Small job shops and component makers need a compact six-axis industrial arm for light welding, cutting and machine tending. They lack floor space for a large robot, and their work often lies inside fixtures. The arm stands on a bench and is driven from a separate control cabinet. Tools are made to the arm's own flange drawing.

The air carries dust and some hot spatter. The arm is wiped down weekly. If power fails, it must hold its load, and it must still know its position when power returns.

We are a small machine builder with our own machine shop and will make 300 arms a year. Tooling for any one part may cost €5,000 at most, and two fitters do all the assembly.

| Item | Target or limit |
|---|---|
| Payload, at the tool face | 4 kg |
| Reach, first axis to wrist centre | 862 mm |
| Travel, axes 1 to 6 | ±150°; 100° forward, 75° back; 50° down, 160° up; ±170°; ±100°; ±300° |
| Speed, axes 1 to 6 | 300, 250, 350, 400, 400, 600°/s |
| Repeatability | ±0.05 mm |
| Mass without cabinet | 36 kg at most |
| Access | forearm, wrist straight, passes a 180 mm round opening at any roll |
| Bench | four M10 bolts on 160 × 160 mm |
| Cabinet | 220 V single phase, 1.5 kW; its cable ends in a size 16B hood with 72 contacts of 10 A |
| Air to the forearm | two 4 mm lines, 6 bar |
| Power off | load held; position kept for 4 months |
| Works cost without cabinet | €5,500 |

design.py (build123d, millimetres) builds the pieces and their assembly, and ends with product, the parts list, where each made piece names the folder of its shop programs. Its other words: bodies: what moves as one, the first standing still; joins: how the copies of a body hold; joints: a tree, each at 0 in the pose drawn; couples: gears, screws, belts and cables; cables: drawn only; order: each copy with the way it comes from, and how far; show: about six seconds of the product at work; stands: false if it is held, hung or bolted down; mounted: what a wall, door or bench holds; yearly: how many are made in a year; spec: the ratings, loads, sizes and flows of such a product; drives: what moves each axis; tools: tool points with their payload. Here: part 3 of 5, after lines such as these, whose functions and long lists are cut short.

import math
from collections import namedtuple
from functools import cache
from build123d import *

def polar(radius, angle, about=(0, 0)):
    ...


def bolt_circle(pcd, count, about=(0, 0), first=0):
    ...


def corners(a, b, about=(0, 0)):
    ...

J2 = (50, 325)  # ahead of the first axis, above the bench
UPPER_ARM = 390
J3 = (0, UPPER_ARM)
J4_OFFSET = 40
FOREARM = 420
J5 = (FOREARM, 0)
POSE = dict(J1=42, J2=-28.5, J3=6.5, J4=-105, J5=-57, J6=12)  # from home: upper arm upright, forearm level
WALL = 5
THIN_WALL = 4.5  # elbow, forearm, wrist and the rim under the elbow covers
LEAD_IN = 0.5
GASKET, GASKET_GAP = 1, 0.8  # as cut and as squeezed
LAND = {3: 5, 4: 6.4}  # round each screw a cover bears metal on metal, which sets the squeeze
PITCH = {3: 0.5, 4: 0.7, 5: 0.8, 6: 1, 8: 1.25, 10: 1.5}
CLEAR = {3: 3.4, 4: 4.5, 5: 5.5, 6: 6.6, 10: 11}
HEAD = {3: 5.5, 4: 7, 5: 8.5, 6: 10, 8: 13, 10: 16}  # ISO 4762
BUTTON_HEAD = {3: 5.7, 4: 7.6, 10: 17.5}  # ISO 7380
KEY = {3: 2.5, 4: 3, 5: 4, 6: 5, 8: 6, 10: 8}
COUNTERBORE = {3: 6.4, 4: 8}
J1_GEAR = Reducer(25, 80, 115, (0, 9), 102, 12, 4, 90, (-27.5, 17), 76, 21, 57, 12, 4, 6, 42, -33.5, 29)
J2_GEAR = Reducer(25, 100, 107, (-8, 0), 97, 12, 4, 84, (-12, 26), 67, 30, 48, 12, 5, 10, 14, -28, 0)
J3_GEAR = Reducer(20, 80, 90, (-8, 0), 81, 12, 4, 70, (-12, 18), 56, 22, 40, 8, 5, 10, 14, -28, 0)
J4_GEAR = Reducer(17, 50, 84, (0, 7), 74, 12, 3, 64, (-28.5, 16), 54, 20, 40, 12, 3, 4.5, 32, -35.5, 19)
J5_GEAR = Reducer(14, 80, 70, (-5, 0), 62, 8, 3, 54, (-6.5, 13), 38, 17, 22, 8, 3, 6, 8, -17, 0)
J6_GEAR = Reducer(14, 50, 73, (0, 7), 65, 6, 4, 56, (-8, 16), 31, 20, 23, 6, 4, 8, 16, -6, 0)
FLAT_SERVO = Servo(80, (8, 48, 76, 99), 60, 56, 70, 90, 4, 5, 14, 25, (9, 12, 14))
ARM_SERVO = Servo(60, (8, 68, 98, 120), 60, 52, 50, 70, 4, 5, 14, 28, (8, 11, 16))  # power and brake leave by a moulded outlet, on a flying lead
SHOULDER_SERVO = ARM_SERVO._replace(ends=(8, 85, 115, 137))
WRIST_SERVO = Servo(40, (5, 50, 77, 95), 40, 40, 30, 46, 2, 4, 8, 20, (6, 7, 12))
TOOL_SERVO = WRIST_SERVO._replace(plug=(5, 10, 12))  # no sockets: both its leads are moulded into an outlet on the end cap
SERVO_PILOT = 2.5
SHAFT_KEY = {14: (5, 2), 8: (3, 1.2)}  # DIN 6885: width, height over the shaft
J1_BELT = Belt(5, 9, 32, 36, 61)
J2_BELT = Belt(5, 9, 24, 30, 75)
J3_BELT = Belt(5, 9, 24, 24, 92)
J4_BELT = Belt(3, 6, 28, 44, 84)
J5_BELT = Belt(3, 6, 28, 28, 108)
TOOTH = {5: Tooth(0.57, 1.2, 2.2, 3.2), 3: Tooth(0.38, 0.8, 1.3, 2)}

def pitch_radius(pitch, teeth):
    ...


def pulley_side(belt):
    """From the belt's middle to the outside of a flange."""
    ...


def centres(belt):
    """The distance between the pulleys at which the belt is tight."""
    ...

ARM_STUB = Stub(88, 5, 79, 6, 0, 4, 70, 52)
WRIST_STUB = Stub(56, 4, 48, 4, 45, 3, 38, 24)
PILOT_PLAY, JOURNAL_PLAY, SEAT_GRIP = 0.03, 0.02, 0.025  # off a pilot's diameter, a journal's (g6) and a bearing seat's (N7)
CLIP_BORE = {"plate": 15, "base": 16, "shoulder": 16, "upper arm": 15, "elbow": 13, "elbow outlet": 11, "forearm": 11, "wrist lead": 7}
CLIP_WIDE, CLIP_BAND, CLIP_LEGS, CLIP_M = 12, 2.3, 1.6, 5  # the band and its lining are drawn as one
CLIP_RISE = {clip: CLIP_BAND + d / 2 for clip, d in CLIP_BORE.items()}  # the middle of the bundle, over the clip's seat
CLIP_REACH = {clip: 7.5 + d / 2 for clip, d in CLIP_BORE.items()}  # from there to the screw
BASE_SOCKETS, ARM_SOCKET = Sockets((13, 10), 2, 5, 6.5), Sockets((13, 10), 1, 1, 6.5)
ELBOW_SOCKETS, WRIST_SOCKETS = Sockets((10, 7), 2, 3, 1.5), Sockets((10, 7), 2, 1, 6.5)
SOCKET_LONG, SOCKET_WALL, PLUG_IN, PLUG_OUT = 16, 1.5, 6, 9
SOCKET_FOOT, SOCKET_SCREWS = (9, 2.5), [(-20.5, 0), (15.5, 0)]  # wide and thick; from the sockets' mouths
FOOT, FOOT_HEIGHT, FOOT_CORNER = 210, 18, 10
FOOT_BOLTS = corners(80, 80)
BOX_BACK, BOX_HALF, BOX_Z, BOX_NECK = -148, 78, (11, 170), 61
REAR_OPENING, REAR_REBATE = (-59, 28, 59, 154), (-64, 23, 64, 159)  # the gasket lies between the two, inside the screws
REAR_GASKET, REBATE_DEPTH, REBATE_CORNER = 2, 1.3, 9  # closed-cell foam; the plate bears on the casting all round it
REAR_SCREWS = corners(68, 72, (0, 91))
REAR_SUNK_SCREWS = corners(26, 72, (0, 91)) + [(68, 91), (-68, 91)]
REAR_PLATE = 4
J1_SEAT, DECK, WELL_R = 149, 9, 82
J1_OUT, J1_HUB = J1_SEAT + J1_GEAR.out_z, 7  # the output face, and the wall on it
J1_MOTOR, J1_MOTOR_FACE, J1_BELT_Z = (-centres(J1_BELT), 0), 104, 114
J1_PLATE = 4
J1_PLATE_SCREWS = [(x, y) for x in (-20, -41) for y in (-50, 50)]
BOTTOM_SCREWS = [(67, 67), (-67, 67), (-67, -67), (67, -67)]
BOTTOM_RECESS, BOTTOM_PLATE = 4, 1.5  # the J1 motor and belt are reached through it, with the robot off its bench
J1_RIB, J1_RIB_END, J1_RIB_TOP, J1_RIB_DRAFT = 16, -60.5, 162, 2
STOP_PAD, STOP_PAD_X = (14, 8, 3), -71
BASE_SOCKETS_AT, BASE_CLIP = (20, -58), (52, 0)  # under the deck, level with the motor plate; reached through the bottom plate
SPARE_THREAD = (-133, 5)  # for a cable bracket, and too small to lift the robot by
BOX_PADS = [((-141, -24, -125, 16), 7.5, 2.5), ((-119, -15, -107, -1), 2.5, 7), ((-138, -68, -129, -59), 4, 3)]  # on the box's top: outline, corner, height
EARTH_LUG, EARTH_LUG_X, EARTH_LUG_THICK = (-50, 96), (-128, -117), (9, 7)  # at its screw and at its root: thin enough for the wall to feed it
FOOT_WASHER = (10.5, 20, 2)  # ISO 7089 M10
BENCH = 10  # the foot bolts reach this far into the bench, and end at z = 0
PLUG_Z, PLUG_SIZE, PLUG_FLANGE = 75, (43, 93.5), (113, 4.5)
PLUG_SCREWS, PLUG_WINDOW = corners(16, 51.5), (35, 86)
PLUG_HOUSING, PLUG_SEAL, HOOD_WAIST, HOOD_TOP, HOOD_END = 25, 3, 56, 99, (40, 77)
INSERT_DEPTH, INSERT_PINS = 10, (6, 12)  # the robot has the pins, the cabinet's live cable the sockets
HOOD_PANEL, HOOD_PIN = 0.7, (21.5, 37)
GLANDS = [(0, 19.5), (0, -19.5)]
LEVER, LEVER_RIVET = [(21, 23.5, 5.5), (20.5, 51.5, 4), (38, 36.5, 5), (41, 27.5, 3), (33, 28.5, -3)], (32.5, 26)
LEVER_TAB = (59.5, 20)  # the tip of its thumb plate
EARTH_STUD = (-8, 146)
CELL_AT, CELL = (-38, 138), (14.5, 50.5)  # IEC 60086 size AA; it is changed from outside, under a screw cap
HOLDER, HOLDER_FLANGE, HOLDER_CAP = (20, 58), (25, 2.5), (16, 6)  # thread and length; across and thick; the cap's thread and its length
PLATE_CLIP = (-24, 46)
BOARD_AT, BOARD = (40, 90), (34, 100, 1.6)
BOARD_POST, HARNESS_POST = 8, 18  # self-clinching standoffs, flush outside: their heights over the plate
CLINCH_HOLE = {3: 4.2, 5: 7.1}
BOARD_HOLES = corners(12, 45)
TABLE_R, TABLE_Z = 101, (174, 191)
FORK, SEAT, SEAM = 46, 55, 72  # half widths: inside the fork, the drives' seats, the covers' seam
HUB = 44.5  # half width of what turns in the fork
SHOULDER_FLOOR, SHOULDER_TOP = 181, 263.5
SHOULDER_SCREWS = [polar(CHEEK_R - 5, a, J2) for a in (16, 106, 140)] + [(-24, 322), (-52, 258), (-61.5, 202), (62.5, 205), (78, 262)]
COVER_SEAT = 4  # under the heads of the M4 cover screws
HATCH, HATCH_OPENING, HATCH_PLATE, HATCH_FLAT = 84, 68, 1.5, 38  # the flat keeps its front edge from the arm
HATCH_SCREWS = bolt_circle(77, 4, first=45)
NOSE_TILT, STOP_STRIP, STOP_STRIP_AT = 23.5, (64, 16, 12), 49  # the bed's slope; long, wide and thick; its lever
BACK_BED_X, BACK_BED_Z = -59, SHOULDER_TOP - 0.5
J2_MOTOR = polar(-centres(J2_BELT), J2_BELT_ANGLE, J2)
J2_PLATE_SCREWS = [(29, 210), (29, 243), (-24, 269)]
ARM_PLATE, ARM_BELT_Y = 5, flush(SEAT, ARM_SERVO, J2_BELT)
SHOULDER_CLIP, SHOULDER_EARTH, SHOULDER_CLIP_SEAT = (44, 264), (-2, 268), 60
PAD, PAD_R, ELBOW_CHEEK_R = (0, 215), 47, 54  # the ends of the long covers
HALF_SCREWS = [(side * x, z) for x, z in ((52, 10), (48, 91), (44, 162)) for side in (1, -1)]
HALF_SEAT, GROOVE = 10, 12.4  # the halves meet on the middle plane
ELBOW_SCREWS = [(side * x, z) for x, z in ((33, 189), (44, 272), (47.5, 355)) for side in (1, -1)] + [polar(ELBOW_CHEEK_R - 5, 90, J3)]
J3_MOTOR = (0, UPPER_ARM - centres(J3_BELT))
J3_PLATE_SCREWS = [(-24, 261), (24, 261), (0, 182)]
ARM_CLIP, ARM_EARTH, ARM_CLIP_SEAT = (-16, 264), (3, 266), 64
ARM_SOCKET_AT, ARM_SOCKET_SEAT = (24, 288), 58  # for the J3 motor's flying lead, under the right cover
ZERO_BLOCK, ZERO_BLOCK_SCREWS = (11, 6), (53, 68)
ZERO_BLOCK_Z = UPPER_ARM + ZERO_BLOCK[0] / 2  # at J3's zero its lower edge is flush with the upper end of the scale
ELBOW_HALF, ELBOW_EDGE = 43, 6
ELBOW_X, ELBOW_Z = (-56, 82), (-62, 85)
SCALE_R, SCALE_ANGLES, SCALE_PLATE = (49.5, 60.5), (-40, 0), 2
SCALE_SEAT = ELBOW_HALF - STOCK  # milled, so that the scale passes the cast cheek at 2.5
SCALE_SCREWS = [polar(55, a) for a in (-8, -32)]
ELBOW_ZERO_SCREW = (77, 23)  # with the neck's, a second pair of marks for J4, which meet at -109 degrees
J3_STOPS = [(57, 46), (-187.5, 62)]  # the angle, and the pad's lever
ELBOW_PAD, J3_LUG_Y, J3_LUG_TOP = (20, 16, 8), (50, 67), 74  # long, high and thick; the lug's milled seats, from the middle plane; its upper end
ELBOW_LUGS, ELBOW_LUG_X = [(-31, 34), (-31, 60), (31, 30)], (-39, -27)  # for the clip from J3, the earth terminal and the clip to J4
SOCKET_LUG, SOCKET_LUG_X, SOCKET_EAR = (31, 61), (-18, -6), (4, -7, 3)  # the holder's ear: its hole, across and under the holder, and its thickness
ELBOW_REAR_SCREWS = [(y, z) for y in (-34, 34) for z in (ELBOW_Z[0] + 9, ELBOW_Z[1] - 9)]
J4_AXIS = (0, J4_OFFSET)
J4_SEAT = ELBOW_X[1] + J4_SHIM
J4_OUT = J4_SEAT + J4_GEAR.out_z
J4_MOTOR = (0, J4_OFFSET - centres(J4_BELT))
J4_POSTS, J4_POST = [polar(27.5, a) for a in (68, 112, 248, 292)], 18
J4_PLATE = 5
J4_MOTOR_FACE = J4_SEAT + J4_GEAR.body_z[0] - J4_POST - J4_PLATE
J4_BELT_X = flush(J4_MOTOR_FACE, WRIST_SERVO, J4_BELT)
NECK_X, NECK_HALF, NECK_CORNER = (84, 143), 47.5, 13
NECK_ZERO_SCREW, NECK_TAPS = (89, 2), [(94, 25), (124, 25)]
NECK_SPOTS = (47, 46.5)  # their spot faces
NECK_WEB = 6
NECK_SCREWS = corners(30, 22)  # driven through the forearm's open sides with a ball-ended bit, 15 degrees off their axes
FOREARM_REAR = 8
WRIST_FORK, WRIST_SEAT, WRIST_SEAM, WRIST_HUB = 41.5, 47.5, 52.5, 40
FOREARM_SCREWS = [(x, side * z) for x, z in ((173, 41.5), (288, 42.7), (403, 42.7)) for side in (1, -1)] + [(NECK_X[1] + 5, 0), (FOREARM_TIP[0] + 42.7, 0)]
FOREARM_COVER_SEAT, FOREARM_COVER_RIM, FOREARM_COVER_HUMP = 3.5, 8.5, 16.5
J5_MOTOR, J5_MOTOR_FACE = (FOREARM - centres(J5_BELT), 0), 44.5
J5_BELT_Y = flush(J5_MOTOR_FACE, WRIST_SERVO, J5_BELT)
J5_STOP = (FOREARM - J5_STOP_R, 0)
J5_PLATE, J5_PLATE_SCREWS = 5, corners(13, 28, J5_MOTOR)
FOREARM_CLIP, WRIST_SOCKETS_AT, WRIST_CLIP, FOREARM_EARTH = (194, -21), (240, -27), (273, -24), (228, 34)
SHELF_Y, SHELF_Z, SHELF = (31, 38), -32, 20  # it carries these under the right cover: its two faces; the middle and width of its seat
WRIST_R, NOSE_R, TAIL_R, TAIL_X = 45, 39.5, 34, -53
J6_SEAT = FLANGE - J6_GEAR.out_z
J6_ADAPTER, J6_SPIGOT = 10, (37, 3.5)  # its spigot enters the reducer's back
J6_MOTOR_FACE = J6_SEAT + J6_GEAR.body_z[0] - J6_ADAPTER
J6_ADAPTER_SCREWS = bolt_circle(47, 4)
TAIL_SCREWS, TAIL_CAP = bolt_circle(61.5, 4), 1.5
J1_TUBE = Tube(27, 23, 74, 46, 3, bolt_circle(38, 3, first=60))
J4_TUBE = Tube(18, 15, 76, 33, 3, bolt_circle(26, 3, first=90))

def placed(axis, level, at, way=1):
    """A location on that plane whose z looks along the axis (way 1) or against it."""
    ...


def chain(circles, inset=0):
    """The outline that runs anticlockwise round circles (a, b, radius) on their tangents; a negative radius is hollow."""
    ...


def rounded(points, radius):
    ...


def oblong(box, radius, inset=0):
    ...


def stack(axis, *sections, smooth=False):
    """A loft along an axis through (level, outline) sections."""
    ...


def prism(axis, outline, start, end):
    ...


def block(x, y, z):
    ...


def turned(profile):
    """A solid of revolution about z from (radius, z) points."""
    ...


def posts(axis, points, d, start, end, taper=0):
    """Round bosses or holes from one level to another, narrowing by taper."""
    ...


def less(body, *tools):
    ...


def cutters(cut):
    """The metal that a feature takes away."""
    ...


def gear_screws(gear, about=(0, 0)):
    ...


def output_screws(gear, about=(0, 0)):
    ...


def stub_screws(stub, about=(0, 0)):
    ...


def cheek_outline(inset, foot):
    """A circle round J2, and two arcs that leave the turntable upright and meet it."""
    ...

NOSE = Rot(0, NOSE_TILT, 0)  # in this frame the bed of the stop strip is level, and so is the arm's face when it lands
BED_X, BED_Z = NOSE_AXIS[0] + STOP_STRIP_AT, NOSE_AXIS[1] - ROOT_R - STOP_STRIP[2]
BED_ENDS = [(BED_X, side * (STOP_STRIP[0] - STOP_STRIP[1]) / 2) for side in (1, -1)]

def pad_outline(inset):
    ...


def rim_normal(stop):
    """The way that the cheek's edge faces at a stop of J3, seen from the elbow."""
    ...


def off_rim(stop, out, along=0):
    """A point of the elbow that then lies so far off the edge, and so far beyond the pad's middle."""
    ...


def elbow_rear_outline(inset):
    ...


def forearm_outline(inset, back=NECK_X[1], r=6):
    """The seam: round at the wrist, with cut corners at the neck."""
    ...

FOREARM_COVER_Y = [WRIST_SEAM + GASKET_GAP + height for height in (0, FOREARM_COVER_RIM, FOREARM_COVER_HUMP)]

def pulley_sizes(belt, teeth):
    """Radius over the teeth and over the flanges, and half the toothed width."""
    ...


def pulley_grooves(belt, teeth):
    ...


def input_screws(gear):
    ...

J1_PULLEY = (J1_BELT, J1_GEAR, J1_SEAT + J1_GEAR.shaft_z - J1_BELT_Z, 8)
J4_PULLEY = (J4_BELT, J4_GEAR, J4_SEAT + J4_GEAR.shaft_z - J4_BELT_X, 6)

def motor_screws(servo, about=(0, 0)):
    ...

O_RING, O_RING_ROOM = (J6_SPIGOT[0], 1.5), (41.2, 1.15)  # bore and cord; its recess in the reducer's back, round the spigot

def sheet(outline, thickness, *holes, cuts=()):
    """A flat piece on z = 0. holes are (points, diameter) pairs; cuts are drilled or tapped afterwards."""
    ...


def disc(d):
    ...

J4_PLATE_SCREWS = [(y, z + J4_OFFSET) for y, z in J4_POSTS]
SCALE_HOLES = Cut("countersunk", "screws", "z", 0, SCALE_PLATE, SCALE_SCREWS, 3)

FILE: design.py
def make_zero_scale():
    (inner, outer), (start, end) = SCALE_R, SCALE_ANGLES
    with BuildPart() as scale:
        with BuildSketch():
            with BuildLine():
                arcs = [CenterArc((0, 0), r, start, end - start) for r in (inner, outer)]
                for k in (0, 1):
                    Line(arcs[0] @ k, arcs[1] @ k)
            make_face()
            with PolarLocations(outer, 2, (start + end) / 2 - 4, 16):  # ticks, 16 and 24 degrees from the zero
                SlotCenterToCenter(6, 2, mode=Mode.SUBTRACT)
        extrude(amount=SCALE_PLATE)
        add(cutters(SCALE_HOLES), mode=Mode.SUBTRACT)
    return scale.part


def gasket(outer, inner, screws, m, lug=2):
    """A band with a lug round each of the cover's lands."""
    hole = LAND[m] + 0.2
    with BuildSketch() as window:
        add(inner)
        with Locations(screws):
            Circle(hole / 2 + lug, mode=Mode.SUBTRACT)
    with BuildSketch() as band:
        add(outer)
        add(window.sketch, mode=Mode.SUBTRACT)
    return sheet(band.sketch, GASKET, (screws, hole))


def make_shoulder_gasket():
    return gasket(cheek_outline(0.2, TABLE_Z[1] + 0.8), cheek_outline(WALL, TABLE_Z[1] + 4.5), SHOULDER_SCREWS, 4)


def make_elbow_gasket():
    return gasket(pad_outline(0.2), pad_outline(THIN_WALL), ELBOW_SCREWS, 4)


def make_elbow_rear_gasket():
    return gasket(elbow_rear_outline(0.2), elbow_rear_outline(THIN_WALL), ELBOW_REAR_SCREWS, 4, 4)


def make_forearm_gasket():
    return gasket(forearm_outline(0.2), forearm_outline(4), FOREARM_SCREWS, 3)


def make_rear_gasket():
    return sheet(oblong(REAR_REBATE, REBATE_CORNER, 0.3) - oblong(REAR_OPENING, 6), REAR_GASKET)


def pad(long, wide, thick):
    return sheet(oblong((-long / 2, -wide / 2, long / 2, wide / 2), 1.5), thick)


def make_stop_pad():
    return pad(*STOP_PAD)


def make_elbow_stop_pad():
    return pad(*ELBOW_PAD)


def make_stop_strip():
    _, wide, thick = STOP_STRIP
    return sheet(rounded([(0, y) for _, y in BED_ENDS], wide / 2), thick)


def make_battery_board():
    wide, long, thick = BOARD
    return sheet(oblong((-wide / 2, -long / 2, wide / 2, long / 2), 2), thick, (BOARD_HOLES, 3.2))


# ================================================================ bought: reducers, servos, belts and bearings

RUNNING = 0.05  # between the turning parts of a unit
INPUT_THREAD = 4.5


def gear_inside(gear):
    """The underside of the output, the radius of its collar, and that of the wave generator."""
    return gear.out_z - 2 * gear.out_m - 3, gear.out / 2 + 2.5, round(1.25 * gear.size)


def key(shaft, top, length, over=0):
    """A parallel key, or with room over it the hub's keyway."""
    wide, high = SHAFT_KEY[shaft]
    return block((shaft / 2 - high, shaft / 2 + high + over), (-wide / 2, wide / 2), (top - length, top))


REAR_THREADS = {J4_GEAR: J4_POSTS, J6_GEAR: J6_ADAPTER_SCREWS}
J6_SEAL, J6_RING_SCREWS = (41, 2), bolt_circle(49, 8, first=10)
TOOL_THREADS = bolt_circle(17, 6)  # the flange's inner circle of M4
TOOL_BORE = 8  # H7
SEALING_CAP = (10, 14)  # it shuts the gear's grease in once the shaft screw is through; its two faces in the tool bore
INDEX_LINE = (0.5, 0.3)  # the zero lines of J6, wide and deep


def index_line(inner, outer, top):
    wide, deep = INDEX_LINE
    return block((inner, outer), (-wide / 2, wide / 2), (top - deep, top))


def make_reducer_housing(gear):
    (low, high), (under, over), (floor, collar, wave) = gear.body_z, gear.flange_z, gear_inside(gear)
    body, flange, out, shaft = (gear.body - PILOT_PLAY) / 2, gear.flange / 2, gear.out / 2 + RUNNING, gear.shaft / 2 + RUNNING
    outside = [(body - LEAD_IN, low), (body, low + LEAD_IN), (body, under), (flange, under), (flange, over), (body, over), (body, high - LEAD_IN), (body - LEAD_IN, high)]
    room = max(collar, wave) + 0.5
    with BuildPart() as housing:
        add(turned([*outside, (out, high), (out, floor + 4 + RUNNING), (room, floor + 4 + RUNNING), (room, floor - 6.5 - RUNNING), (shaft, floor - 6.5 - RUNNING), (shaft, low)]))
        add(posts("z", gear_screws(gear), CLEAR[gear.m], under, over), mode=Mode.SUBTRACT)
        if gear in REAR_THREADS:
            add(posts("z", REAR_THREADS[gear], 3, low, low + 7), mode=Mode.SUBTRACT)
        if gear is J6_GEAR:
            add(posts("z", bolt_circle(gear.pcd, gear.count), 3.4, under, over) + posts("z", [(0, 0)], J6_SEAL[0], high, high - J6_SEAL[1]), mode=Mode.SUBTRACT)
            add(posts("z", J6_RING_SCREWS, 4.5, high, high + 1.2, 25))
            add(posts("z", [(0, 0)], J6_SPIGOT[0], low, low + J6_SPIGOT[1] + 0.5), mode=Mode.SUBTRACT)
            add(posts("z", [(0, 0)], O_RING_ROOM[0], low, low + O_RING_ROOM[1]), mode=Mode.SUBTRACT)
            add(index_line(J6_SEAL[0] / 2 - 1, body + 1, high), mode=Mode.SUBTRACT)
    return housing.part


def make_reducer_output(gear):
    floor, collar, _ = gear_inside(gear)
    out, bore = (gear.out - PILOT_PLAY) / 2, (COUNTERBORE[3] if gear is J6_GEAR else gear.bore) / 2
    threads = output_screws(gear) + TOOL_THREADS * (gear is J6_GEAR)
    with BuildPart() as output:
        add(turned([(bore, floor), (collar, floor), (collar, floor + 4), (out, floor + 4), (out, gear.out_z - LEAD_IN), (out - LEAD_IN, gear.out_z), (bore, gear.out_z)]))
        add(posts("z", threads, gear.out_m, gear.out_z, gear.out_z - gear.out_depth), mode=Mode.SUBTRACT)
        if gear is J6_GEAR:
            add([*posts("z", [(0, 0)], TOOL_BORE, SEALING_CAP[0], gear.out_z), index_line(out - 3, out + 1, gear.out_z)], mode=Mode.SUBTRACT)
    return output.part


J6_SHAFT_END = J6_MOTOR_FACE + TOOL_SERVO.shaft_z - J6_SEAT
J6_WEB = 3


def make_reducer_input(gear):
    floor, _, wave = gear_inside(gear)
    shaft, bore, top = gear.shaft / 2, gear.bore / 2, floor - 0.5
    with BuildPart() as generator:
        add(turned([(bore, gear.shaft_z), (shaft, gear.shaft_z), (shaft, top - 6), (wave, top - 6), (wave, top), (bore, top)]))
        if gear.bore:
            add(posts("z", input_screws(gear), 3, gear.shaft_z, gear.shaft_z + INPUT_THREAD), mode=Mode.SUBTRACT)
        elif gear is J6_GEAR:  # keyed on the motor's shaft and drawn against its end
            for d, start, end in ((TOOL_SERVO.shaft, gear.shaft_z, J6_SHAFT_END), (CLEAR[3], J6_SHAFT_END, top), (TOOL_BORE, J6_SHAFT_END + J6_WEB, top)):
                add(posts("z", [(0, 0)], d, start, end), mode=Mode.SUBTRACT)
            add(key(TOOL_SERVO.shaft, J6_SHAFT_END, J6_SHAFT_END - gear.shaft_z, 0.2), mode=Mode.SUBTRACT)
        else:
            add(key(gear.shaft, gear.body_z[0] - 1, gear.body_z[0] - gear.shaft_z - 2))
    return generator.part


def make_j6_reducer_seal():
    top = J6_GEAR.body_z[1]
    return turned([(J6_GEAR.out / 2, top), (J6_GEAR.out / 2, top - J6_SEAL[1]), (J6_SEAL[0] / 2, top - J6_SEAL[1]), (J6_SEAL[0] / 2, top)])


def make_sealing_cap():
    """A cup, open toward the gear."""
    r, wall, (low, high) = TOOL_BORE / 2 + 0.2, 0.8, SEALING_CAP
    return turned([(0, high - wall), (r - wall, high - wall), (r - wall, low), (r - 0.3, low), (r, low + LEAD_IN), (r, high), (0, high)])


def servo_section(servo, groove=True):
    """The square frame; its corners are grooved for the screws."""
    with BuildSketch() as section:
        Rectangle(servo.frame, servo.frame)
        chamfer(section.vertices(), servo.frame / 20)
        if groove:
            with PolarLocations(servo.pcd / 2 + servo.m, 4, 45):
                SlotCenterToCenter(2 * servo.m, HEAD[servo.m] + 1, mode=Mode.SUBTRACT)
    return section.sketch.face()


def socket_box(servo, lead):
    """Where the keyed plug of the "power" or "encoder" lead sits on a servo: (low, high) in x, y and z."""
    high, wide, long = servo.plug
    side, middle = (-1, 2 + long / 2 - servo.ends[1]) if lead == "power" else (1, -(servo.ends[2] + servo.ends[3]) / 2)
    across = (-wide / 2, wide / 2) if servo is TOOL_SERVO else sorted((side * 0.5, side * (0.5 + wide)))
    return (servo.frame / 2, servo.frame / 2 + high), across, (middle - long / 2, middle + long / 2)


def socket(servo, lead):
    (_, out), y, z = socket_box(servo, lead)
    with BuildPart() as plug:
        add(block((servo.frame / 4 + 2, out), y, z))
        chamfer(plug.edges().filter_by(Axis.Z).group_by(Axis.X)[-1], 1)
    return plug.part


def rotor_drum(servo):
    """Diameter over the magnets, and their two ends."""
    return servo.frame / 2, -servo.ends[0], 4 - servo.ends[1]

def make_servo_stator(servo):
    flange, stator, *_ = servo.ends
    drum, front, _ = rotor_drum(servo)
    with BuildPart() as case:
        extrude(servo_section(servo, groove=False), -flange)
        add(prism("z", servo_section(servo), -stator, -flange))
        add(posts("z", [(0, 0)], servo.pilot, 0, SERVO_PILOT))
        if servo is not TOOL_SERVO:
            add(socket(servo, "power"))
        add(posts("z", motor_screws(servo), CLEAR[servo.m], 0, -flange), mode=Mode.SUBTRACT)
        add(posts("z", [(0, 0)], drum + 1, front + RUNNING, -stator), mode=Mode.SUBTRACT)
        add(posts("z", [(0, 0)], servo.shaft + 2 * RUNNING, SERVO_PILOT, front), mode=Mode.SUBTRACT)
    return case.part


SHAFT_THREAD = 6


def make_servo_rotor(servo):
    drum, front, back = rotor_drum(servo)
    with BuildPart() as rotor:
        add(posts("z", [(0, 0)], servo.shaft, servo.shaft_z, -servo.ends[2] - 6))
        add(posts("z", [(0, 0)], drum, front, back))
        add(posts("z", [(0, 0)], servo.shaft + 6, back, RUNNING - servo.ends[1]))
        add(key(servo.shaft, servo.shaft_z - 1, servo.shaft_z - 6))
        add(posts("z", [(0, 0)], 3, servo.shaft_z, servo.shaft_z - SHAFT_THREAD), mode=Mode.SUBTRACT)
    return rotor.part


def make_servo_brake(servo):
    with BuildPart() as brake:
        add(prism("z", servo_section(servo) if servo.brake == servo.frame else disc(servo.brake), -servo.ends[2], -servo.ends[1]))
        add(posts("z", [(0, 0)], servo.shaft + 2 * RUNNING, -servo.ends[2], -servo.ends[1]), mode=Mode.SUBTRACT)
    return brake.part


def make_servo_encoder(servo):
    with BuildPart() as encoder:
        add(posts("z", [(0, 0)], servo.encoder - 2, -servo.ends[2], -servo.ends[3]))
        fillet(encoder.edges().sort_by(Axis.Z)[0], 2)
        add(socket(servo, "encoder"))
        add(posts("z", [(0, 0)], servo.shaft + 1, -servo.ends[2], -servo.ends[2] - 7), mode=Mode.SUBTRACT)
    return encoder.part


SET_SCREW = {14: (4, 8), 8: (3, 6)}  # by the shaft: thread and length


def make_pulley(belt, teeth, shaft, hub=0):
    """A motor's flanged pulley, with a keyway toward x and a set screw along y; the belt's middle is z = 0, and a hub ends at z = hub."""
    (outer, rim, half), side = pulley_sizes(belt, teeth), pulley_side(belt)
    end = [(shaft, side), (shaft, hub), (shaft / 2, hub)] if hub else [(shaft / 2, side)]
    with BuildPart() as pulley:
        add(turned([(shaft / 2, -side), (rim, -side), (rim, -half), (outer, -half), (outer, half), (rim, half), (rim, side), *end]))
        add(cutters(pulley_grooves(belt, teeth)), mode=Mode.SUBTRACT)
        add([key(shaft, side + hub, 2 * side + hub, 0.2), *posts("y", [(0, 0)], SET_SCREW[shaft][0], 0, rim)], mode=Mode.SUBTRACT)
    return pulley.part


def make_plain_pulley(belt, shaft):
    """A reducer's pulley: as wide as the motor's, with no flanges and a lead-in for the belt."""
    (outer, rim, _), side, c = pulley_sizes(belt, belt.driven), pulley_side(belt), LEAD_IN
    with BuildPart() as pulley:
        add(turned([(shaft / 2, -side), (outer, -side), (outer, side - c), (outer - c, side), (shaft / 2, side)]))
        add(cutters(pulley_grooves(belt, belt.driven)._replace(start=side, end=-side)), mode=Mode.SUBTRACT)
        add([key(shaft, side, 2 * side, 0.2), *posts("y", [(0, 0)], SET_SCREW[shaft][0], 0, rim)], mode=Mode.SUBTRACT)
    return pulley.part


def belt_runs(belt):
    """Both pitch radii, the angle at which the upper run leaves them, and its length."""
    a, b = pitch_radius(belt.pitch, belt.driver), pitch_radius(belt.pitch, belt.driven)
    leave = math.acos((a - b) / centres(belt))
    return a, b, leave, centres(belt) * math.sin(leave)


def belt_point(belt, s, h):
    """The point s along the belt, clockwise from the top of the motor's pulley, and h outside the pitch line."""
    a, b, leave, run = belt_runs(belt)
    far = (centres(belt), 0)
    if s < run:
        return polar(s, math.degrees(leave) - 90, polar(a + h, math.degrees(leave)))
    if (s := s - run) < 2 * leave * b:
        return polar(b + h, math.degrees(leave - s / b), far)
    if (s := s - 2 * leave * b) < run:
        return polar(s, -math.degrees(leave) - 90, polar(b + h, -math.degrees(leave), far))
    return polar(a + h, -math.degrees(leave + (s - run) / a))


def pulley_phases(belt):
    """How far each pulley is turned for its grooves to take the belt's teeth."""
    a, b, leave, run = belt_runs(belt)
    return math.degrees(leave + belt.pitch / 2 / a), math.degrees(leave - ((belt.pitch / 2 - run) % belt.pitch) / b)


def make_belt(belt):
    tooth, (a, b, _, _) = TOOTH[belt.pitch], belt_runs(belt)
    half = [(0.2 * tooth.groove, 0.9 * tooth.depth), (0.41 * tooth.groove, 0.5 * tooth.depth), (0.44 * tooth.groove, 0)]
    flanks = [(-u, depth) for u, depth in reversed(half)] + half
    with BuildPart() as loop:
        with BuildSketch():
            add(chain([(0, 0, a + tooth.back), (centres(belt), 0, b + tooth.back)]))
            inside = [belt_point(belt, (k + 0.5) * belt.pitch + u, -tooth.land - depth) for k in range(belt.teeth) for u, depth in flanks]
            Polygon(*reversed(inside), align=None, mode=Mode.SUBTRACT)
        extrude(amount=belt.width / 2, both=True)
    return loop.part


def make_bearing_ring(bearing, outer):
    """The inner ring with its groove, or the outer one with the balls and seals."""
    section, wide = (bearing.outer - bearing.bore) / 2, bearing.width
    race, back = bearing.bore / 2 + section / 3 + RUNNING * outer, (bearing.outer if outer else bearing.bore) / 2
    groove = [(race, 0.3 * wide), (race - section / 10, 0.4 * wide), (race - section / 10, 0.6 * wide), (race, 0.7 * wide)]
    return turned([(back, 0), (race, 0), *groove, (race, wide), (back, wide)])


def make_o_ring():
    with BuildPart() as ring:
        Torus((O_RING[0] + O_RING[1]) / 2, O_RING[1] / 2)
    return ring.part


# ================================================================ bought: connector and fittings


def plug_outline(size=PLUG_SIZE, inset=0):
    return oblong((-size[0] / 2, -size[1] / 2, size[0] / 2, size[1] / 2), 4, inset)


def make_connector_housing():
    long, thick = PLUG_FLANGE
    with BuildPart() as housing:
        extrude(plug_outline((PLUG_SIZE[0], long)), thick)
        extrude(plug_outline(), PLUG_HOUSING)
        extrude(plug_outline(PLUG_WINDOW, 0.5), PLUG_HOUSING, mode=Mode.SUBTRACT)
        add(posts("z", PLUG_SCREWS, CLEAR[4], 0, thick), mode=Mode.SUBTRACT)
    return housing.part


def make_connector_insert():
    top = PLUG_HOUSING + PLUG_SEAL
    with BuildPart() as insert:
        add(prism("z", plug_outline(PLUG_WINDOW, 0.5), -INSERT_DEPTH, top))
        add(prism("z", plug_outline(PLUG_WINDOW, 2), top - 9, top), mode=Mode.SUBTRACT)  # the shroud round the pins
        with BuildSketch(Plane.XY.offset(top - 9)):
            with GridLocations(4.8, 5.4, *INSERT_PINS):
                Circle(0.8)
        extrude(amount=7.5)
    return insert.part


def make_connector_seal():
    return prism("z", plug_outline(inset=0.5) - plug_outline(PLUG_WINDOW, 0.5), PLUG_HOUSING, PLUG_HOUSING + PLUG_SEAL)


def make_connector_hood():
    mouth = PLUG_HOUSING + PLUG_SEAL
    with BuildPart() as hood:
        add(stack("z", (mouth, plug_outline()), (HOOD_WAIST, plug_outline()), (HOOD_TOP, plug_outline(HOOD_END))))
        add(stack("z", (mouth, plug_outline(inset=2.5)), (HOOD_WAIST, plug_outline(inset=2.5)), (HOOD_TOP - 8, plug_outline(HOOD_END, 2))), mode=Mode.SUBTRACT)
        sunk = stack("z", (HOOD_WAIST, plug_outline(inset=HOOD_PANEL)), (HOOD_TOP, plug_outline(HOOD_END, HOOD_PANEL)))
        edge = [(PLUG_SIZE[1] / 2 - 7, HOOD_WAIST + 3), (HOOD_END[1] / 2 - 6, HOOD_TOP - 6)]
        add(less(prism("x", rounded(edge + [(-y, z) for y, z in edge[::-1]], 1.5), -PLUG_SIZE[0], PLUG_SIZE[0]), sunk), mode=Mode.SUBTRACT)  # side panels
        for i, j in corners(1, 1):  # the steps under them, and the pins that the levers latch over
            add(block((i * (PLUG_SIZE[0] / 2 - 0.5), i * PLUG_SIZE[0]), (j * 4, j * 40), (HOOD_WAIST - 5, HOOD_WAIST - 2)), mode=Mode.SUBTRACT)
            add(posts("x", [(j * HOOD_PIN[0], HOOD_PIN[1])], 4.5, i * (PLUG_SIZE[0] / 2 - 1), i * (PLUG_SIZE[0] / 2 + 3)))
        add(posts("z", GLANDS, 25, HOOD_TOP, HOOD_TOP - 9), mode=Mode.SUBTRACT)
    return hood.part


def make_connector_lever():
    side, (pivot, grip, *_) = PLUG_SIZE[0] / 2, LEVER
    with BuildPart() as lever:
        for way in (1, -1):
            add(prism("x", chain([(y, z, r) for z, y, r in LEVER]), way * side, way * (side + 1.5)))
            add(posts("x", [(pivot[1], pivot[0])], 6, way * side, way * (side + 3)) + posts("x", [LEVER_RIVET], 3, way * side, way * (side + 2.2)))
        add(posts("x", [(grip[1], grip[0])], 7, -side, side))
        add(prism("x", rounded([(grip[1], grip[0] + 1), LEVER_TAB], 0.75), 6 - side, side - 6))
    return lever.part


def hexagon(across, start, end):
    with BuildPart() as bar:
        with BuildSketch(Plane.XY.offset(start)):
            RegularPolygon(across / 2, 6, major_radius=False)
        extrude(amount=end - start)
    return bar.part


def make_cable_gland():
    with BuildPart() as gland:
        add(posts("z", [(0, 0)], 31, 9, 33))
        fillet(gland.edges().sort_by(Axis.Z)[-1], 6)
        add([hexagon(29, 0, 5), hexagon(29, 9, 24), *posts("z", [(0, 0)], 25, -8, 9)])
        add(posts("z", [(0, 0)], 16, -8, 33), mode=Mode.SUBTRACT)
    return gland.part


AIR_THREAD = 10


def make_air_fitting():
    with BuildPart() as fitting:
        add([hexagon(11, 0, 6), *posts("z", [(0, 0)], 8, -AIR_THREAD, 9)])
        add(posts("z", [(0, 0)], 4, -AIR_THREAD, 9), mode=Mode.SUBTRACT)
    return fitting.part


def make_thin_nut():
    return less(hexagon(13, 0, 4), *posts("z", [(0, 0)], 8, 0, 4))


UNDERCUT, STANDOFF_THREAD = 1.5 * PITCH[3], 6


def make_standoff(length, male):
    """Male-female M3, with turned ends and an undercut under its hexagon."""
    across, centre = 5.5, [(0, 0)]
    with BuildPart() as standoff:
        add(posts("z", centre, 1.18 * across, 0, length))
        chamfer(standoff.edges().filter_by(GeomType.CIRCLE), 0.08 * across)
        add(Rot(0, 0, 30) * hexagon(across, 0, length), mode=Mode.INTERSECT)
        add(posts("z", centre, 3, length, length - STANDOFF_THREAD), mode=Mode.SUBTRACT)
        add(posts("z", centre, 3 - 1.3 * PITCH[3], 0, -UNDERCUT) + posts("z", centre, 3, -UNDERCUT, -male))
        chamfer(standoff.edges().group_by(Axis.Z)[0], 0.6 * PITCH[3])
    return standoff.part


def make_ring(bore, outer, thick):
    return turned([(bore / 2, 0), (outer / 2, 0), (outer / 2, thick), (bore / 2, thick)])


def make_clinch_post(m, height):
    """z = 0 is the outside of the rear plate."""
    return make_ring(m, CLINCH_HOLE[m], REAR_PLATE + height)


def make_clip(clip):
    """A P-clip on z = 0: the bundle runs along y, the screw lies toward x."""
    r, reach, half = CLIP_RISE[clip], CLIP_REACH[clip], CLIP_WIDE / 2
    with BuildPart() as band:
        add(posts("y", [(0, r)], 2 * r, -half, half))
        add([block((0, reach), (-half, half), (0, CLIP_LEGS)), *posts("z", [(reach, 0)], CLIP_WIDE, 0, CLIP_LEGS)])
        add(posts("y", [(0, r)], CLIP_BORE[clip], -CLIP_WIDE, CLIP_WIDE) + posts("z", [(reach, 0)], CLIP_M + 0.3, 0, CLIP_LEGS), mode=Mode.SUBTRACT)
    return band.part


TIE, TIE_AT = (2.5, 1), -68  # wide and thick; where it lies on the J6 motor
TIED_LEADS = [(TOOL_SERVO.frame / 2 + 2, y) for y in (-2, 2)]


def make_cable_tie():
    """Drawn tight round the J6 motor and its two leads."""
    (wide, thick), a, b = TIE, TOOL_SERVO.frame / 2 - 2, 14.5
    hull = [(x, y, 2) for x, y in (*TIED_LEADS, (a, b), (b, a), (-b, a), (-a, b), (-a, -b), (-b, -a), (b, -a), (a, -b))]
    with BuildPart() as tie:
        extrude(chain(hull, -thick) - chain(hull), wide / 2, both=True)
        add(block((-wide, wide), (a + 2 + thick / 2, a + 6), (-wide, wide)))
    return tie.part


def ways(sockets):
    """The middle of each socket, across and over its holder's seat, row by row."""
    (wide, high), columns, rows, rise = sockets
    return [((column - (columns - 1) / 2) * (wide + SOCKET_WALL), rise + high / 2 + row * (high + SOCKET_WALL)) for row in range(rows) for column in range(columns)]


def lead_plug_outline(sockets):
    wide, high = sockets.plug
    return oblong((-wide / 2, -high / 2, wide / 2, high / 2), 1.5)


def make_lead_plug(sockets):
    """It points along x, and x = 0 is its socket's mouth; its key and latch lie within this outline"""
    return prism("x", lead_plug_outline(sockets), -PLUG_IN, PLUG_OUT)


def make_sockets(sockets):
    """A holder with its sockets, on z = 0. It stands on a foot, or in the elbow hangs by an ear."""
    (wide, high), (y, z), ear, thick = sockets.plug, ways(sockets)[-1], SOCKET_EAR[:2], SOCKET_EAR[2]
    half = y + wide / 2 + SOCKET_WALL
    with BuildPart() as holder:
        add(prism("x", oblong((-half, 0, half, z + high / 2 + SOCKET_WALL), 1.5), -SOCKET_LONG, 0))
        add([Pos(0, *way) * make_lead_plug(sockets) for way in ways(sockets)], mode=Mode.SUBTRACT)
        if sockets is ELBOW_SOCKETS:
            add(less(prism("x", rounded([ear, (ear[0], -4.5)], 5.5), -thick, 0), *posts("x", [ear], CLEAR[CLIP_M], -thick, 0)))
        else:
            add(sheet(rounded(SOCKET_SCREWS, SOCKET_FOOT[0] / 2), SOCKET_FOOT[1], (SOCKET_SCREWS, CLEAR[3])))
    return holder.part


CELL_END = HOLDER_FLANGE[1] - HOLDER_CAP[1]  # in the holder's frame, whose z = 0 is the outside of the rear plate


def make_cell_holder():
    """Its contact spring, which presses the cell against the cap, is drawn flat on the floor"""
    (d, length), (flange, thick), mouth, bore, floor = HOLDER, HOLDER_FLANGE, HOLDER_CAP[0] / 2, CELL[0] / 2 + 0.2, CELL_END - CELL[1]
    inside = [(mouth, thick), (mouth, CELL_END - 1.5), (bore, CELL_END - 1.5), (bore, floor), (0, floor)]
    return turned([(0, -length), (d / 2, -length), (d / 2, 0), (flange / 2, 0), (flange / 2, thick), *inside])


def make_cell_cap():
    r, seat = HOLDER_CAP[0] / 2, HOLDER_FLANGE[1]
    cap = turned([(0, CELL_END), (r, CELL_END), (r, seat), (r + 3, seat), (r + 3, seat + 2), (r + 2, seat + 3), (0, seat + 3)])
    return less(cap, block((-r, r), (-1.2, 1.2), (seat + 1, seat + 3)))  # coin slot


def make_holder_nut():
    return less(hexagon(24, 0, 5), *posts("z", [(0, 0)], HOLDER[0], 0, 5))


def make_cell():
    d, length = CELL
    return turned([(0, 0), (d / 2, 0), (d / 2, length - 1), (2.5, length - 1), (2.5, length), (0, length)])


TERMINAL, TERMINAL_REACH, TERMINAL_RISE = 0.8, 18.3, 2.7  # the ring's thickness; where the wire leaves the sleeve


def make_ring_terminal():
    with BuildPart() as terminal:
        extrude(chain([(0, 0, 4.25), (0, -10, 2)]), TERMINAL)
        add(posts("y", [(0, TERMINAL_RISE)], 4.9, -7.8, -TERMINAL_REACH))
        add(posts("z", [(0, 0)], 4.3, 0, TERMINAL), mode=Mode.SUBTRACT)
    return terminal.part


def make_pin(d, length):
    r = d / 2
    return turned([(0, 0), (r - LEAD_IN, 0), (r, LEAD_IN), (r, length - LEAD_IN), (r - LEAD_IN, length), (0, length)])


CAP, BUTTON, FLAT_HEAD, GRUB = "ISO4762", "ISO7380", "ISO10642", "ISO4026"


@cache
def make_screw(standard, m, length):
    r, tip = m / 2, 0.12 * m
    if standard == CAP:
        rim, top, across = HEAD[m] / 2, m, KEY[m]
        head = [(r, 0), (rim, 0), (rim, 0.9 * top), (rim - 0.1 * m, top)]
    elif standard == BUTTON:
        rim, top, across = BUTTON_HEAD[m] / 2, 0.55 * m, 0.6 * m
        head = [(r, 0), (rim, 0), (rim, 0.15 * top), (0.8 * rim, 0.6 * top), (0.45 * rim, top)]
    elif standard == FLAT_HEAD:
        head, top, across = [(r, -0.62 * m), (1.12 * m, 0)], 0, 0.6 * m
    else:
        head, top, across = [(r, 0)], 0, 0.5 * m
    return less(turned([(0, -length), (r - tip, -length), (r, tip - length), *head, (0, top)]), hexagon(across, top - 0.45 * m, top + 1))


# ================================================================ where everything sits

Axle = namedtuple("Axle", "on moves at way")  # at: in the frame of the link that carries it
AXES = {
    "J1": Axle("base", "shoulder", (0, 0, 0), (0, 0, 1)),
    "J2": Axle("shoulder", "upper arm", (J2[0], 0, J2[1]), (0, 1, 0)),
    "J3": Axle("upper arm", "elbow", (0, 0, UPPER_ARM), (0, 1, 0)),
    "J4": Axle("elbow", "forearm", (0, 0, J4_OFFSET), (1, 0, 0)),
    "J5": Axle("forearm", "wrist", (FOREARM, 0, 0), (0, 1, 0)),
    "J6": Axle("wrist", "flange", (0, 0, 0), (1, 0, 0)),
}
LINK = {"base": Pos(0, 0, BENCH) * Rot(0, 0, 180)}
for joint, axle in AXES.items():
    LINK[axle.moves] = LINK[axle.on] * Pos(axle.at) * Rot(*(POSE[joint] * k for k in axle.way))
BASE, SHOULDER, ARM, ELBOW, FORE, WRIST, TOOL = LINK.values()

Drive = namedtuple("Drive", "gear gear_at servo servo_at belt belt_z plate")  # belt_z: above the motor's face
DRIVES = {
    "J1": Drive(J1_GEAR, Pos(0, 0, J1_SEAT), FLAT_SERVO, placed("z", J1_MOTOR_FACE, J1_MOTOR) * Rot(0, 0, 90), J1_BELT, J1_BELT_Z - J1_MOTOR_FACE, J1_PLATE),
    "J2": Drive(J2_GEAR, placed("y", SEAT, J2, -1), SHOULDER_SERVO, placed("y", SEAT, J2_MOTOR), J2_BELT, ARM_BELT_Y - SEAT, ARM_PLATE),
    "J3": Drive(J3_GEAR, placed("y", SEAT, J3, -1), ARM_SERVO, placed("y", SEAT, J3_MOTOR), J3_BELT, ARM_BELT_Y - SEAT, ARM_PLATE),
    "J4": Drive(J4_GEAR, placed("x", J4_SEAT, J4_AXIS), WRIST_SERVO, placed("x", J4_MOTOR_FACE, J4_MOTOR) * Rot(0, 0, 90), J4_BELT, J4_BELT_X - J4_MOTOR_FACE, J4_PLATE),
    "J5": Drive(J5_GEAR, placed("y", WRIST_SEAT, J5, -1), WRIST_SERVO, placed("y", J5_MOTOR_FACE, J5_MOTOR) * Rot(0, 0, 180), J5_BELT, J5_BELT_Y - J5_MOTOR_FACE, J5_PLATE),
    "J6": Drive(J6_GEAR, placed("x", J6_SEAT, (0, 0)), TOOL_SERVO, placed("x", J6_MOTOR_FACE, (0, 0)) * Rot(0, 0, 180), None, 0, J6_ADAPTER),
}
BELTED = [joint for joint, drive in DRIVES.items() if drive.belt]


def point(place, *at):
    return (place * Pos(*at)).position


def toward(place, *way):
    return point(place, *way) - place.position


GEAR, OUTPUT, INPUT, MOTOR, ROTOR, BELT, DRIVER, DRIVEN = ({} for _ in range(8))
for joint, drive in DRIVES.items():
    axle = AXES[joint]
    GEAR[joint], MOTOR[joint] = LINK[axle.on] * drive.gear_at, LINK[axle.on] * drive.servo_at
    OUTPUT[joint] = LINK[axle.moves] * Pos(axle.at).inverse() * drive.gear_at
    INPUT[joint], ROTOR[joint] = GEAR[joint], GEAR[joint] * Pos(0, 0, J6_MOTOR_FACE - J6_SEAT)
    if drive.belt:
        reducer = (MOTOR[joint].inverse() * GEAR[joint]).position
        BELT[joint] = MOTOR[joint] * Pos(0, 0, drive.belt_z) * Rot(0, 0, math.degrees(math.atan2(reducer.Y, reducer.X)))
        first, second = pulley_phases(drive.belt)
        DRIVER[joint], DRIVEN[joint] = BELT[joint] * Rot(0, 0, first), BELT[joint] * Pos(centres(drive.belt), 0) * Rot(0, 0, second)
        ROTOR[joint] = DRIVER[joint] * Pos(0, 0, -drive.belt_z)
        INPUT[joint] = Plane(GEAR[joint].position, toward(DRIVEN[joint], 1, 0, 0), toward(GEAR[joint], 0, 0, 1)).location


def lying(axis, low, thick):
    """Where a flat piece lies between low and low + thick, with its outline unchanged."""
    return placed(axis, low + thick, (0, 0), -1) if axis == "y" else placed(axis, low, (0, 0))


def under_cover(axis, seam, way):
    """A gasket, squeezed alike from both sides."""
    return lying(axis, seam + (way * GASKET_GAP - GASKET) / 2, GASKET)


def on_right(level, at, angle):
    """On a face that looks to the right, with its x toward angle."""
    return placed("y", level, at, -1) * Rot(0, 0, angle)


REAR_OUTSIDE = BOX_BACK - REAR_PLATE
PLUG = BASE * placed("x", REAR_OUTSIDE, (0, PLUG_Z), -1)
BOARD_PLACE = BASE * placed("x", BOX_BACK + BOARD_POST, BOARD_AT)
CELL_PLACE = BASE * placed("x", REAR_OUTSIDE, CELL_AT, -1)
STUBS = {"J2": SHOULDER * placed("y", -SEAT, J2), "J3": ARM * placed("y", -SEAT, J3), "J5": FORE * placed("y", -WRIST_SEAT, J5)}
BEARINGS = {"J2": ARM * placed("y", -HUB, (0, 0)), "J3": ELBOW * placed("y", -HUB, (0, 0)), "J5": WRIST * placed("y", -WRIST_HUB, (0, 0))}
J4_WEB = J4_OUT + NECK_WEB
TUBES = {"J1": SHOULDER * Pos(0, 0, J1_OUT + J1_HUB), "J4": FORE * placed("x", J4_WEB, (0, 0))}
ELBOW_CLIP, OUTLET_CLIP = polar(CLIP_REACH["elbow"], 0, ELBOW_LUGS[0]), polar(CLIP_REACH["elbow outlet"], 180, ELBOW_LUGS[2])
RIB_FACE = J1_MOTOR_FACE + J1_PLATE
CLIPS = {
    "plate": BASE * placed("x", BOX_BACK + HARNESS_POST, PLATE_CLIP) * Rot(0, 0, 90),
    "base": BASE * placed("z", RIB_FACE, BASE_CLIP, -1),
    "shoulder": SHOULDER * on_right(-SHOULDER_CLIP_SEAT, SHOULDER_CLIP, 180),
    "upper arm": ARM * on_right(-ARM_CLIP_SEAT, ARM_CLIP, 180),
    "elbow": ELBOW * placed("x", ELBOW_LUG_X[0], ELBOW_CLIP, -1) * Rot(0, 0, 180),
    "elbow outlet": ELBOW * placed("x", ELBOW_LUG_X[0], OUTLET_CLIP, -1),
    "forearm": FORE * on_right(-SHELF_Y[1], FOREARM_CLIP, -90),
    "wrist lead": FORE * on_right(-SHELF_Y[1], WRIST_CLIP, -90),
}
TERMINALS = {
    "plate": BASE * placed("x", BOX_BACK, EARTH_STUD) * Rot(0, 0, 90),
    "base": BASE * placed("x", EARTH_LUG_X[0], EARTH_LUG, -1) * Rot(0, 0, 90),
    "shoulder": SHOULDER * on_right(-SHOULDER_CLIP_SEAT, SHOULDER_EARTH, 180),
    "upper arm": ARM * on_right(-ARM_CLIP_SEAT, ARM_EARTH, 180),
    "elbow": ELBOW * placed("x", ELBOW_LUG_X[0], ELBOW_LUGS[1], -1) * Rot(0, 0, 65),
    "forearm": FORE * on_right(-SHELF_Y[1], FOREARM_EARTH, 0),
}
CARRIER = {"plate": "base", "elbow outlet": "elbow", "wrist lead": "forearm"} | {link: link for link in LINK}  # the link that carries each of these
Connector = namedtuple("Connector", "sockets link place leads")  # leads: row by row
CONNECTORS = {
    "Base": Connector(BASE_SOCKETS, "base", BASE * placed("z", RIB_FACE, BASE_SOCKETS_AT, -1), [f"J{k} {lead}" for k in range(2, 7) for lead in ("power", "encoder")]),
    "Arm": Connector(ARM_SOCKET, "upper arm", ARM * on_right(-ARM_SOCKET_SEAT, ARM_SOCKET_AT, -90), ["J3 power"]),
    "Elbow": Connector(
        ELBOW_SOCKETS, "elbow", ELBOW * Plane((SOCKET_LUG_X[0], *SOCKET_LUG), (-1, 0, 0), (0, -1, 0)).location * Pos(SOCKET_EAR[2], -SOCKET_EAR[0], -SOCKET_EAR[1]),
        ["J5 power", "J5 encoder", "J6 power", "J6 encoder", "right air", "left air"],
    ),
    "Wrist": Connector(WRIST_SOCKETS, "forearm", FORE * on_right(-SHELF_Y[1], WRIST_SOCKETS_AT, 0), ["J6 encoder", "J6 power"]),
}
STOP_PADS = [
    BASE * Rot(0, 0, turn) * Pos(side * STOP_PAD_X, J1_RIB / 2, J1_RIB_TOP) * Rot(J1_RIB_DRAFT - 90, 0, 0) * Pos(0, STOP_PAD[1] / 2, 0)
    for turn, side in ((0, 1), (180, -1))
]
ELBOW_PADS = [ELBOW * on_right(ELBOW_PAD[1] / 2 - J3_LUG_Y[1], off_rim(stop, 0), rim_normal(stop) + 90) * Rot(90, 0, 0) for stop in J3_STOPS]
STOP_STRIPS = [SHOULDER * NOSE * Pos(BED_X, 0, BED_Z), SHOULDER * Pos(BACK_BED_X, 0, BACK_BED_Z)]
ELBOW_COVERS, FOREARM_COVERS = [ARM, ARM * Rot(0, 0, 180)], [FORE, FORE * Rot(180, 0, 0)]
FOREARM_COVER_TOP = FOREARM_COVER_Y[2]


def spots(frame, axis, level, points, way=1):
    return [frame * placed(axis, level, at, way) for at in points]


Screws = namedtuple("Screws", "standard m length body places")
SCREWS = {
    "Foot bolt": Screws(BUTTON, 10, FOOT_WASHER[2] + FOOT_HEIGHT + BENCH, "base", spots(BASE, "z", FOOT_HEIGHT + FOOT_WASHER[2], FOOT_BOLTS)),
    "Bottom plate screw": Screws(BUTTON, 4, 8, "base", spots(BASE, "z", BOTTOM_RECESS - BOTTOM_PLATE, BOTTOM_SCREWS, -1)),
    "Blanking plug": Screws(GRUB, 6, 8, "base", spots(BASE, "z", BOX_Z[1] + BOX_PADS[0][2], [SPARE_THREAD])),
    "Rear plate screw": Screws(CAP, 4, 10, "base", spots(BASE, "x", REAR_OUTSIDE, REAR_SCREWS, -1)),
    "Rear sunk screw": Screws(FLAT_HEAD, 4, 10, "base", spots(BASE, "x", REAR_OUTSIDE, REAR_SUNK_SCREWS, -1)),
    "Connector screw": Screws(CAP, 4, 8, "base", spots(PLUG, "z", PLUG_FLANGE[1], PLUG_SCREWS)),
    "Board screw": Screws(CAP, 3, 8, "base", spots(BOARD_PLACE, "z", BOARD[2], BOARD_HOLES)),
    "J1 plate screw": Screws(CAP, 5, 14, "base", spots(BASE, "z", J1_MOTOR_FACE, J1_PLATE_SCREWS, -1)),
    "J1 tube screw": Screws(CAP, 3, 8, "shoulder", spots(TUBES["J1"], "z", J1_TUBE.thick, J1_TUBE.screws)),
    "Hatch screw": Screws(BUTTON, 3, 6, "shoulder", spots(SHOULDER, "z", SHOULDER_TOP + HATCH_PLATE, HATCH_SCREWS)),
    "J2 plate screw": Screws(CAP, 5, 12, "shoulder", spots(SHOULDER, "y", SEAT + ARM_PLATE, J2_PLATE_SCREWS)),
    "Left shoulder cover screw": Screws(CAP, 4, 12, "shoulder", spots(SHOULDER, "y", SEAM + GASKET_GAP + COVER_SEAT, SHOULDER_SCREWS)),
    "Right shoulder cover screw": Screws(CAP, 4, 12, "shoulder", spots(SHOULDER, "y", -SEAM - GASKET_GAP - COVER_SEAT, SHOULDER_SCREWS, -1)),
    "Arm screw": Screws(CAP, 5, 20, "upper arm", spots(ARM, "y", HALF_SEAT, HALF_SCREWS)),
    "J3 plate screw": Screws(CAP, 5, 12, "upper arm", spots(ARM, "y", SEAT + ARM_PLATE, J3_PLATE_SCREWS)),
    "Zero block screw": Screws(CAP, 3, 10, "upper arm", spots(ARM, "x", ELBOW_CHEEK_R - 1 + ZERO_BLOCK[1], [(y, ZERO_BLOCK_Z) for y in ZERO_BLOCK_SCREWS])),
    "Zero scale screw": Screws(FLAT_HEAD, 3, 6, "elbow", spots(ELBOW, "y", SCALE_SEAT + SCALE_PLATE, SCALE_SCREWS)),
    "Elbow zero screw": Screws(CAP, 3, 5, "elbow", spots(ELBOW, "y", ELBOW_HALF, [ELBOW_ZERO_SCREW])),
    "J4 plate screw": Screws(CAP, 3, 10, "elbow", spots(ELBOW, "x", J4_MOTOR_FACE, J4_PLATE_SCREWS, -1)),
    "Elbow rear cover screw": Screws(CAP, 4, 12, "elbow", spots(ELBOW, "x", ELBOW_X[0] - GASKET_GAP - COVER_SEAT, ELBOW_REAR_SCREWS, -1)),
    "J4 tube screw": Screws(CAP, 3, 8, "forearm", spots(TUBES["J4"], "z", J4_TUBE.thick, J4_TUBE.screws)),
    "Neck zero screw": Screws(BUTTON, 3, 4, "forearm", spots(FORE, "z", NECK_SPOTS[0], [NECK_ZERO_SCREW])),
    "Bracket screw": Screws(CAP, 4, 6, "forearm", spots(FORE, "y", NECK_SPOTS[1], NECK_TAPS)),
    "Neck screw": Screws(CAP, 6, 20, "forearm", spots(FORE, "x", NECK_X[1] + FOREARM_REAR, NECK_SCREWS)),
    "J5 plate screw": Screws(CAP, 4, 12, "forearm", spots(FORE, "y", J5_MOTOR_FACE + J5_PLATE, J5_PLATE_SCREWS)),
    "J5 stop screw": Screws(CAP, 6, 12, "forearm", spots(FORE, "y", -WRIST_SEAT, [J5_STOP], -1)),
    "J6 adapter screw": Screws(CAP, 3, 16, "wrist", spots(GEAR["J6"], "z", J6_MOTOR_FACE - J6_SEAT, J6_ADAPTER_SCREWS, -1)),
    "J6 shaft screw": Screws(CAP, 3, 8, "J6 motor", spots(GEAR["J6"], "z", J6_SHAFT_END + J6_WEB, [(0, 0)])),
    "Tail cap screw": Screws(BUTTON, 3, 6, "wrist", spots(WRIST, "x", TAIL_X - TAIL_CAP, TAIL_SCREWS, -1)),
}

for hand, elbow_side, forearm_side in zip(("Left", "Right"), ELBOW_COVERS, FOREARM_COVERS):
    SCREWS[f"{hand} elbow cover screw"] = Screws(CAP, 4, 12, "upper arm", spots(elbow_side, "y", SEAM + GASKET_GAP + COVER_SEAT, ELBOW_SCREWS))
    SCREWS[f"{hand} forearm cover screw"] = Screws(CAP, 3, 10, "forearm", spots(forearm_side, "y", WRIST_SEAM + GASKET_GAP + FOREARM_COVER_SEAT, FOREARM_SCREWS))
for clip, place in CLIPS.items():
    SCREWS[f"{clip.capitalize()} clip screw"] = Screws(CAP, CLIP_M, 8, CARRIER[clip], [place * Pos(CLIP_REACH[clip], 0, CLIP_LEGS)])
for where, (sockets, link, place, _) in CONNECTORS.items():
    if sockets is ELBOW_SOCKETS:
        SCREWS[f"{where} socket screw"] = Screws(CAP, CLIP_M, 10, link, spots(place, "x", 0, [SOCKET_EAR[:2]]))
    else:
        SCREWS[f"{where} socket screw"] = Screws(CAP, 3, 8, link, spots(place, "z", SOCKET_FOOT[1], SOCKET_SCREWS))
for link, place in TERMINALS.items():
    SCREWS[f"{link.capitalize()} earth screw"] = Screws(CAP, 4, 5 if link == "plate" else 6, CARRIER[link], [place * Pos(0, 0, TERMINAL)])
HEADS = dict.fromkeys(AXES, CAP) | {"J5": BUTTON}  # at J5 low heads leave room for the belt and the wrist's leads
for joint, stub, length in (("J2", ARM_STUB, 12), ("J3", ARM_STUB, 12), ("J5", WRIST_STUB, 10)):
    SCREWS[f"{joint} stub screw"] = Screws(HEADS[joint], stub.m, length, AXES[joint].on, spots(STUBS[joint], "z", -stub.thick, stub_screws(stub), -1))

# By joint: length of the screws through the reducer's flange; the wall on its output and the screws' length; the motor screws' length
JOINT_SCREWS = {"J1": (16, J1_HUB, 12, 12), "J2": (16, 8, 16, 14), "J3": (16, 6, 14, 14), "J4": (12, NECK_WEB, 10, 10), "J5": (10, 5.5, 10, 10), "J6": (16, 0, 0, 12)}
for joint, (flange_length, wall, output_length, motor_length) in JOINT_SCREWS.items():
    (gear, _, servo, _, belt, _, _), axle = DRIVES[joint], AXES[joint]
    head = max(gear.flange_z, key=abs)
    SCREWS[f"{joint} reducer screw"] = Screws(HEADS[joint], gear.m, flange_length, axle.on, spots(GEAR[joint], "z", head, gear_screws(gear), math.copysign(1, head)))
    SCREWS[f"{joint} motor screw"] = Screws(CAP, servo.m, motor_length, axle.on, spots(MOTOR[joint], "z", -servo.ends[0], motor_screws(servo), -1))
    if belt:
        SCREWS[f"{joint} output screw"] = Screws(CAP, gear.out_m, output_length, axle.moves, spots(OUTPUT[joint], "z", gear.out_z + wall, output_screws(gear)))
        m, length = SET_SCREW[servo.shaft]
        SCREWS[f"{joint} motor set screw"] = Screws(GRUB, m, length, f"{joint} motor", spots(DRIVER[joint], "y", servo.shaft / 2 + length, [(0, 0)]))
        if gear.bore:
            *_, seat, web = J1_PULLEY if gear is J1_GEAR else J4_PULLEY
            SCREWS[f"{joint} pulley screw"] = Screws(CAP, 3, web + 4, f"{joint} input", spots(DRIVEN[joint], "z", seat - web, input_screws(gear), -1))
        else:
            SCREWS[f"{joint} pulley screw"] = Screws(GRUB, m, length, f"{joint} input", spots(DRIVEN[joint], "y", gear.shaft / 2 + length, [(0, 0)]))


def fitted(name):
    standard, m, length, _, places = SCREWS[name]
    return [place * make_screw(standard, m, length) for place in places]


def plugged(where):
    sockets, _, place, _ = CONNECTORS[where]
    plug = make_lead_plug(sockets)
    return [place * Pos(0, *way) * plug for way in ways(sockets)]


# ================================================================ the harness

# Outside diameters of the leads, in the order in which they leave the bundle. They are robot leads, rated for 360 degrees of twist a metre
# each way, and lie loose and greased between the clips
POWER, SMALL_POWER, SIGNAL, AIR, BOND, EARTH, WIRE = 4.6, 4, 3.5, 4, 1.8, 3, 1.3
LEADS = {
    "J2 power": 5, "J2 encoder": SIGNAL, "J3 power": POWER, "J3 encoder": SIGNAL, "J4 power": SMALL_POWER, "J4 encoder": SIGNAL, "right air": AIR, "left air": AIR,
    "J5 power": SMALL_POWER, "J5 encoder": SIGNAL, "J6 power": SMALL_POWER, "J6 encoder": SIGNAL, "bond": BOND,
}
BUNDLES = {  # by clip: its leads, and how many of the last lie in the core
    "plate": ([lead for lead in LEADS if "air" not in lead], 3),
    "shoulder": (list(LEADS), 3),
    "upper arm": (list(LEADS)[2:], 3),
    "elbow": (list(LEADS)[4:], 2),
    "forearm": (list(LEADS)[6:], 1),
}
BEND, WRIST_BEND = 3.1, 4.25  # least radius, in diameters: where a lead lies still, and in the wrist's loop
INSERT_X, TAIL_Z, BYPASS_Y, BIGHT_Z = REAR_OUTSIDE + INSERT_DEPTH, PLATE_CLIP[1], -47, 22
PLATE_X, BASE_Z = BOX_BACK + HARNESS_POST + CLIP_RISE["plate"], RIB_FACE - CLIP_RISE["base"]
SHOULDER_Y, ARM_Y = -SHOULDER_CLIP_SEAT - CLIP_RISE["shoulder"], -ARM_CLIP_SEAT - CLIP_RISE["upper arm"]
ELBOW_CLIP_X, OUTLET_X = (ELBOW_LUG_X[0] - CLIP_RISE[clip] for clip in ("elbow", "elbow outlet"))
FOREARM_Y, HALF_CLIP = -SHELF_Y[1] - CLIP_RISE["forearm"], CLIP_WIDE / 2

# The harness has three lengths, which plug into each other in the base and in the elbow. It is gripped on both sides of each joint, with no twist
# at mid travel, and is free between them over 487 mm at J1, 405 at J2, 350 at J3 and 575 at J4; the J6 motor's leads are free over 373 at J5.
# At the ends of travel that is 339, 241, 343, 330 and 308 degrees a metre
Corner = namedtuple("Corner", "body at radius bundle across", defaults=[None])  # across: the side on which the next two leads to leave lie
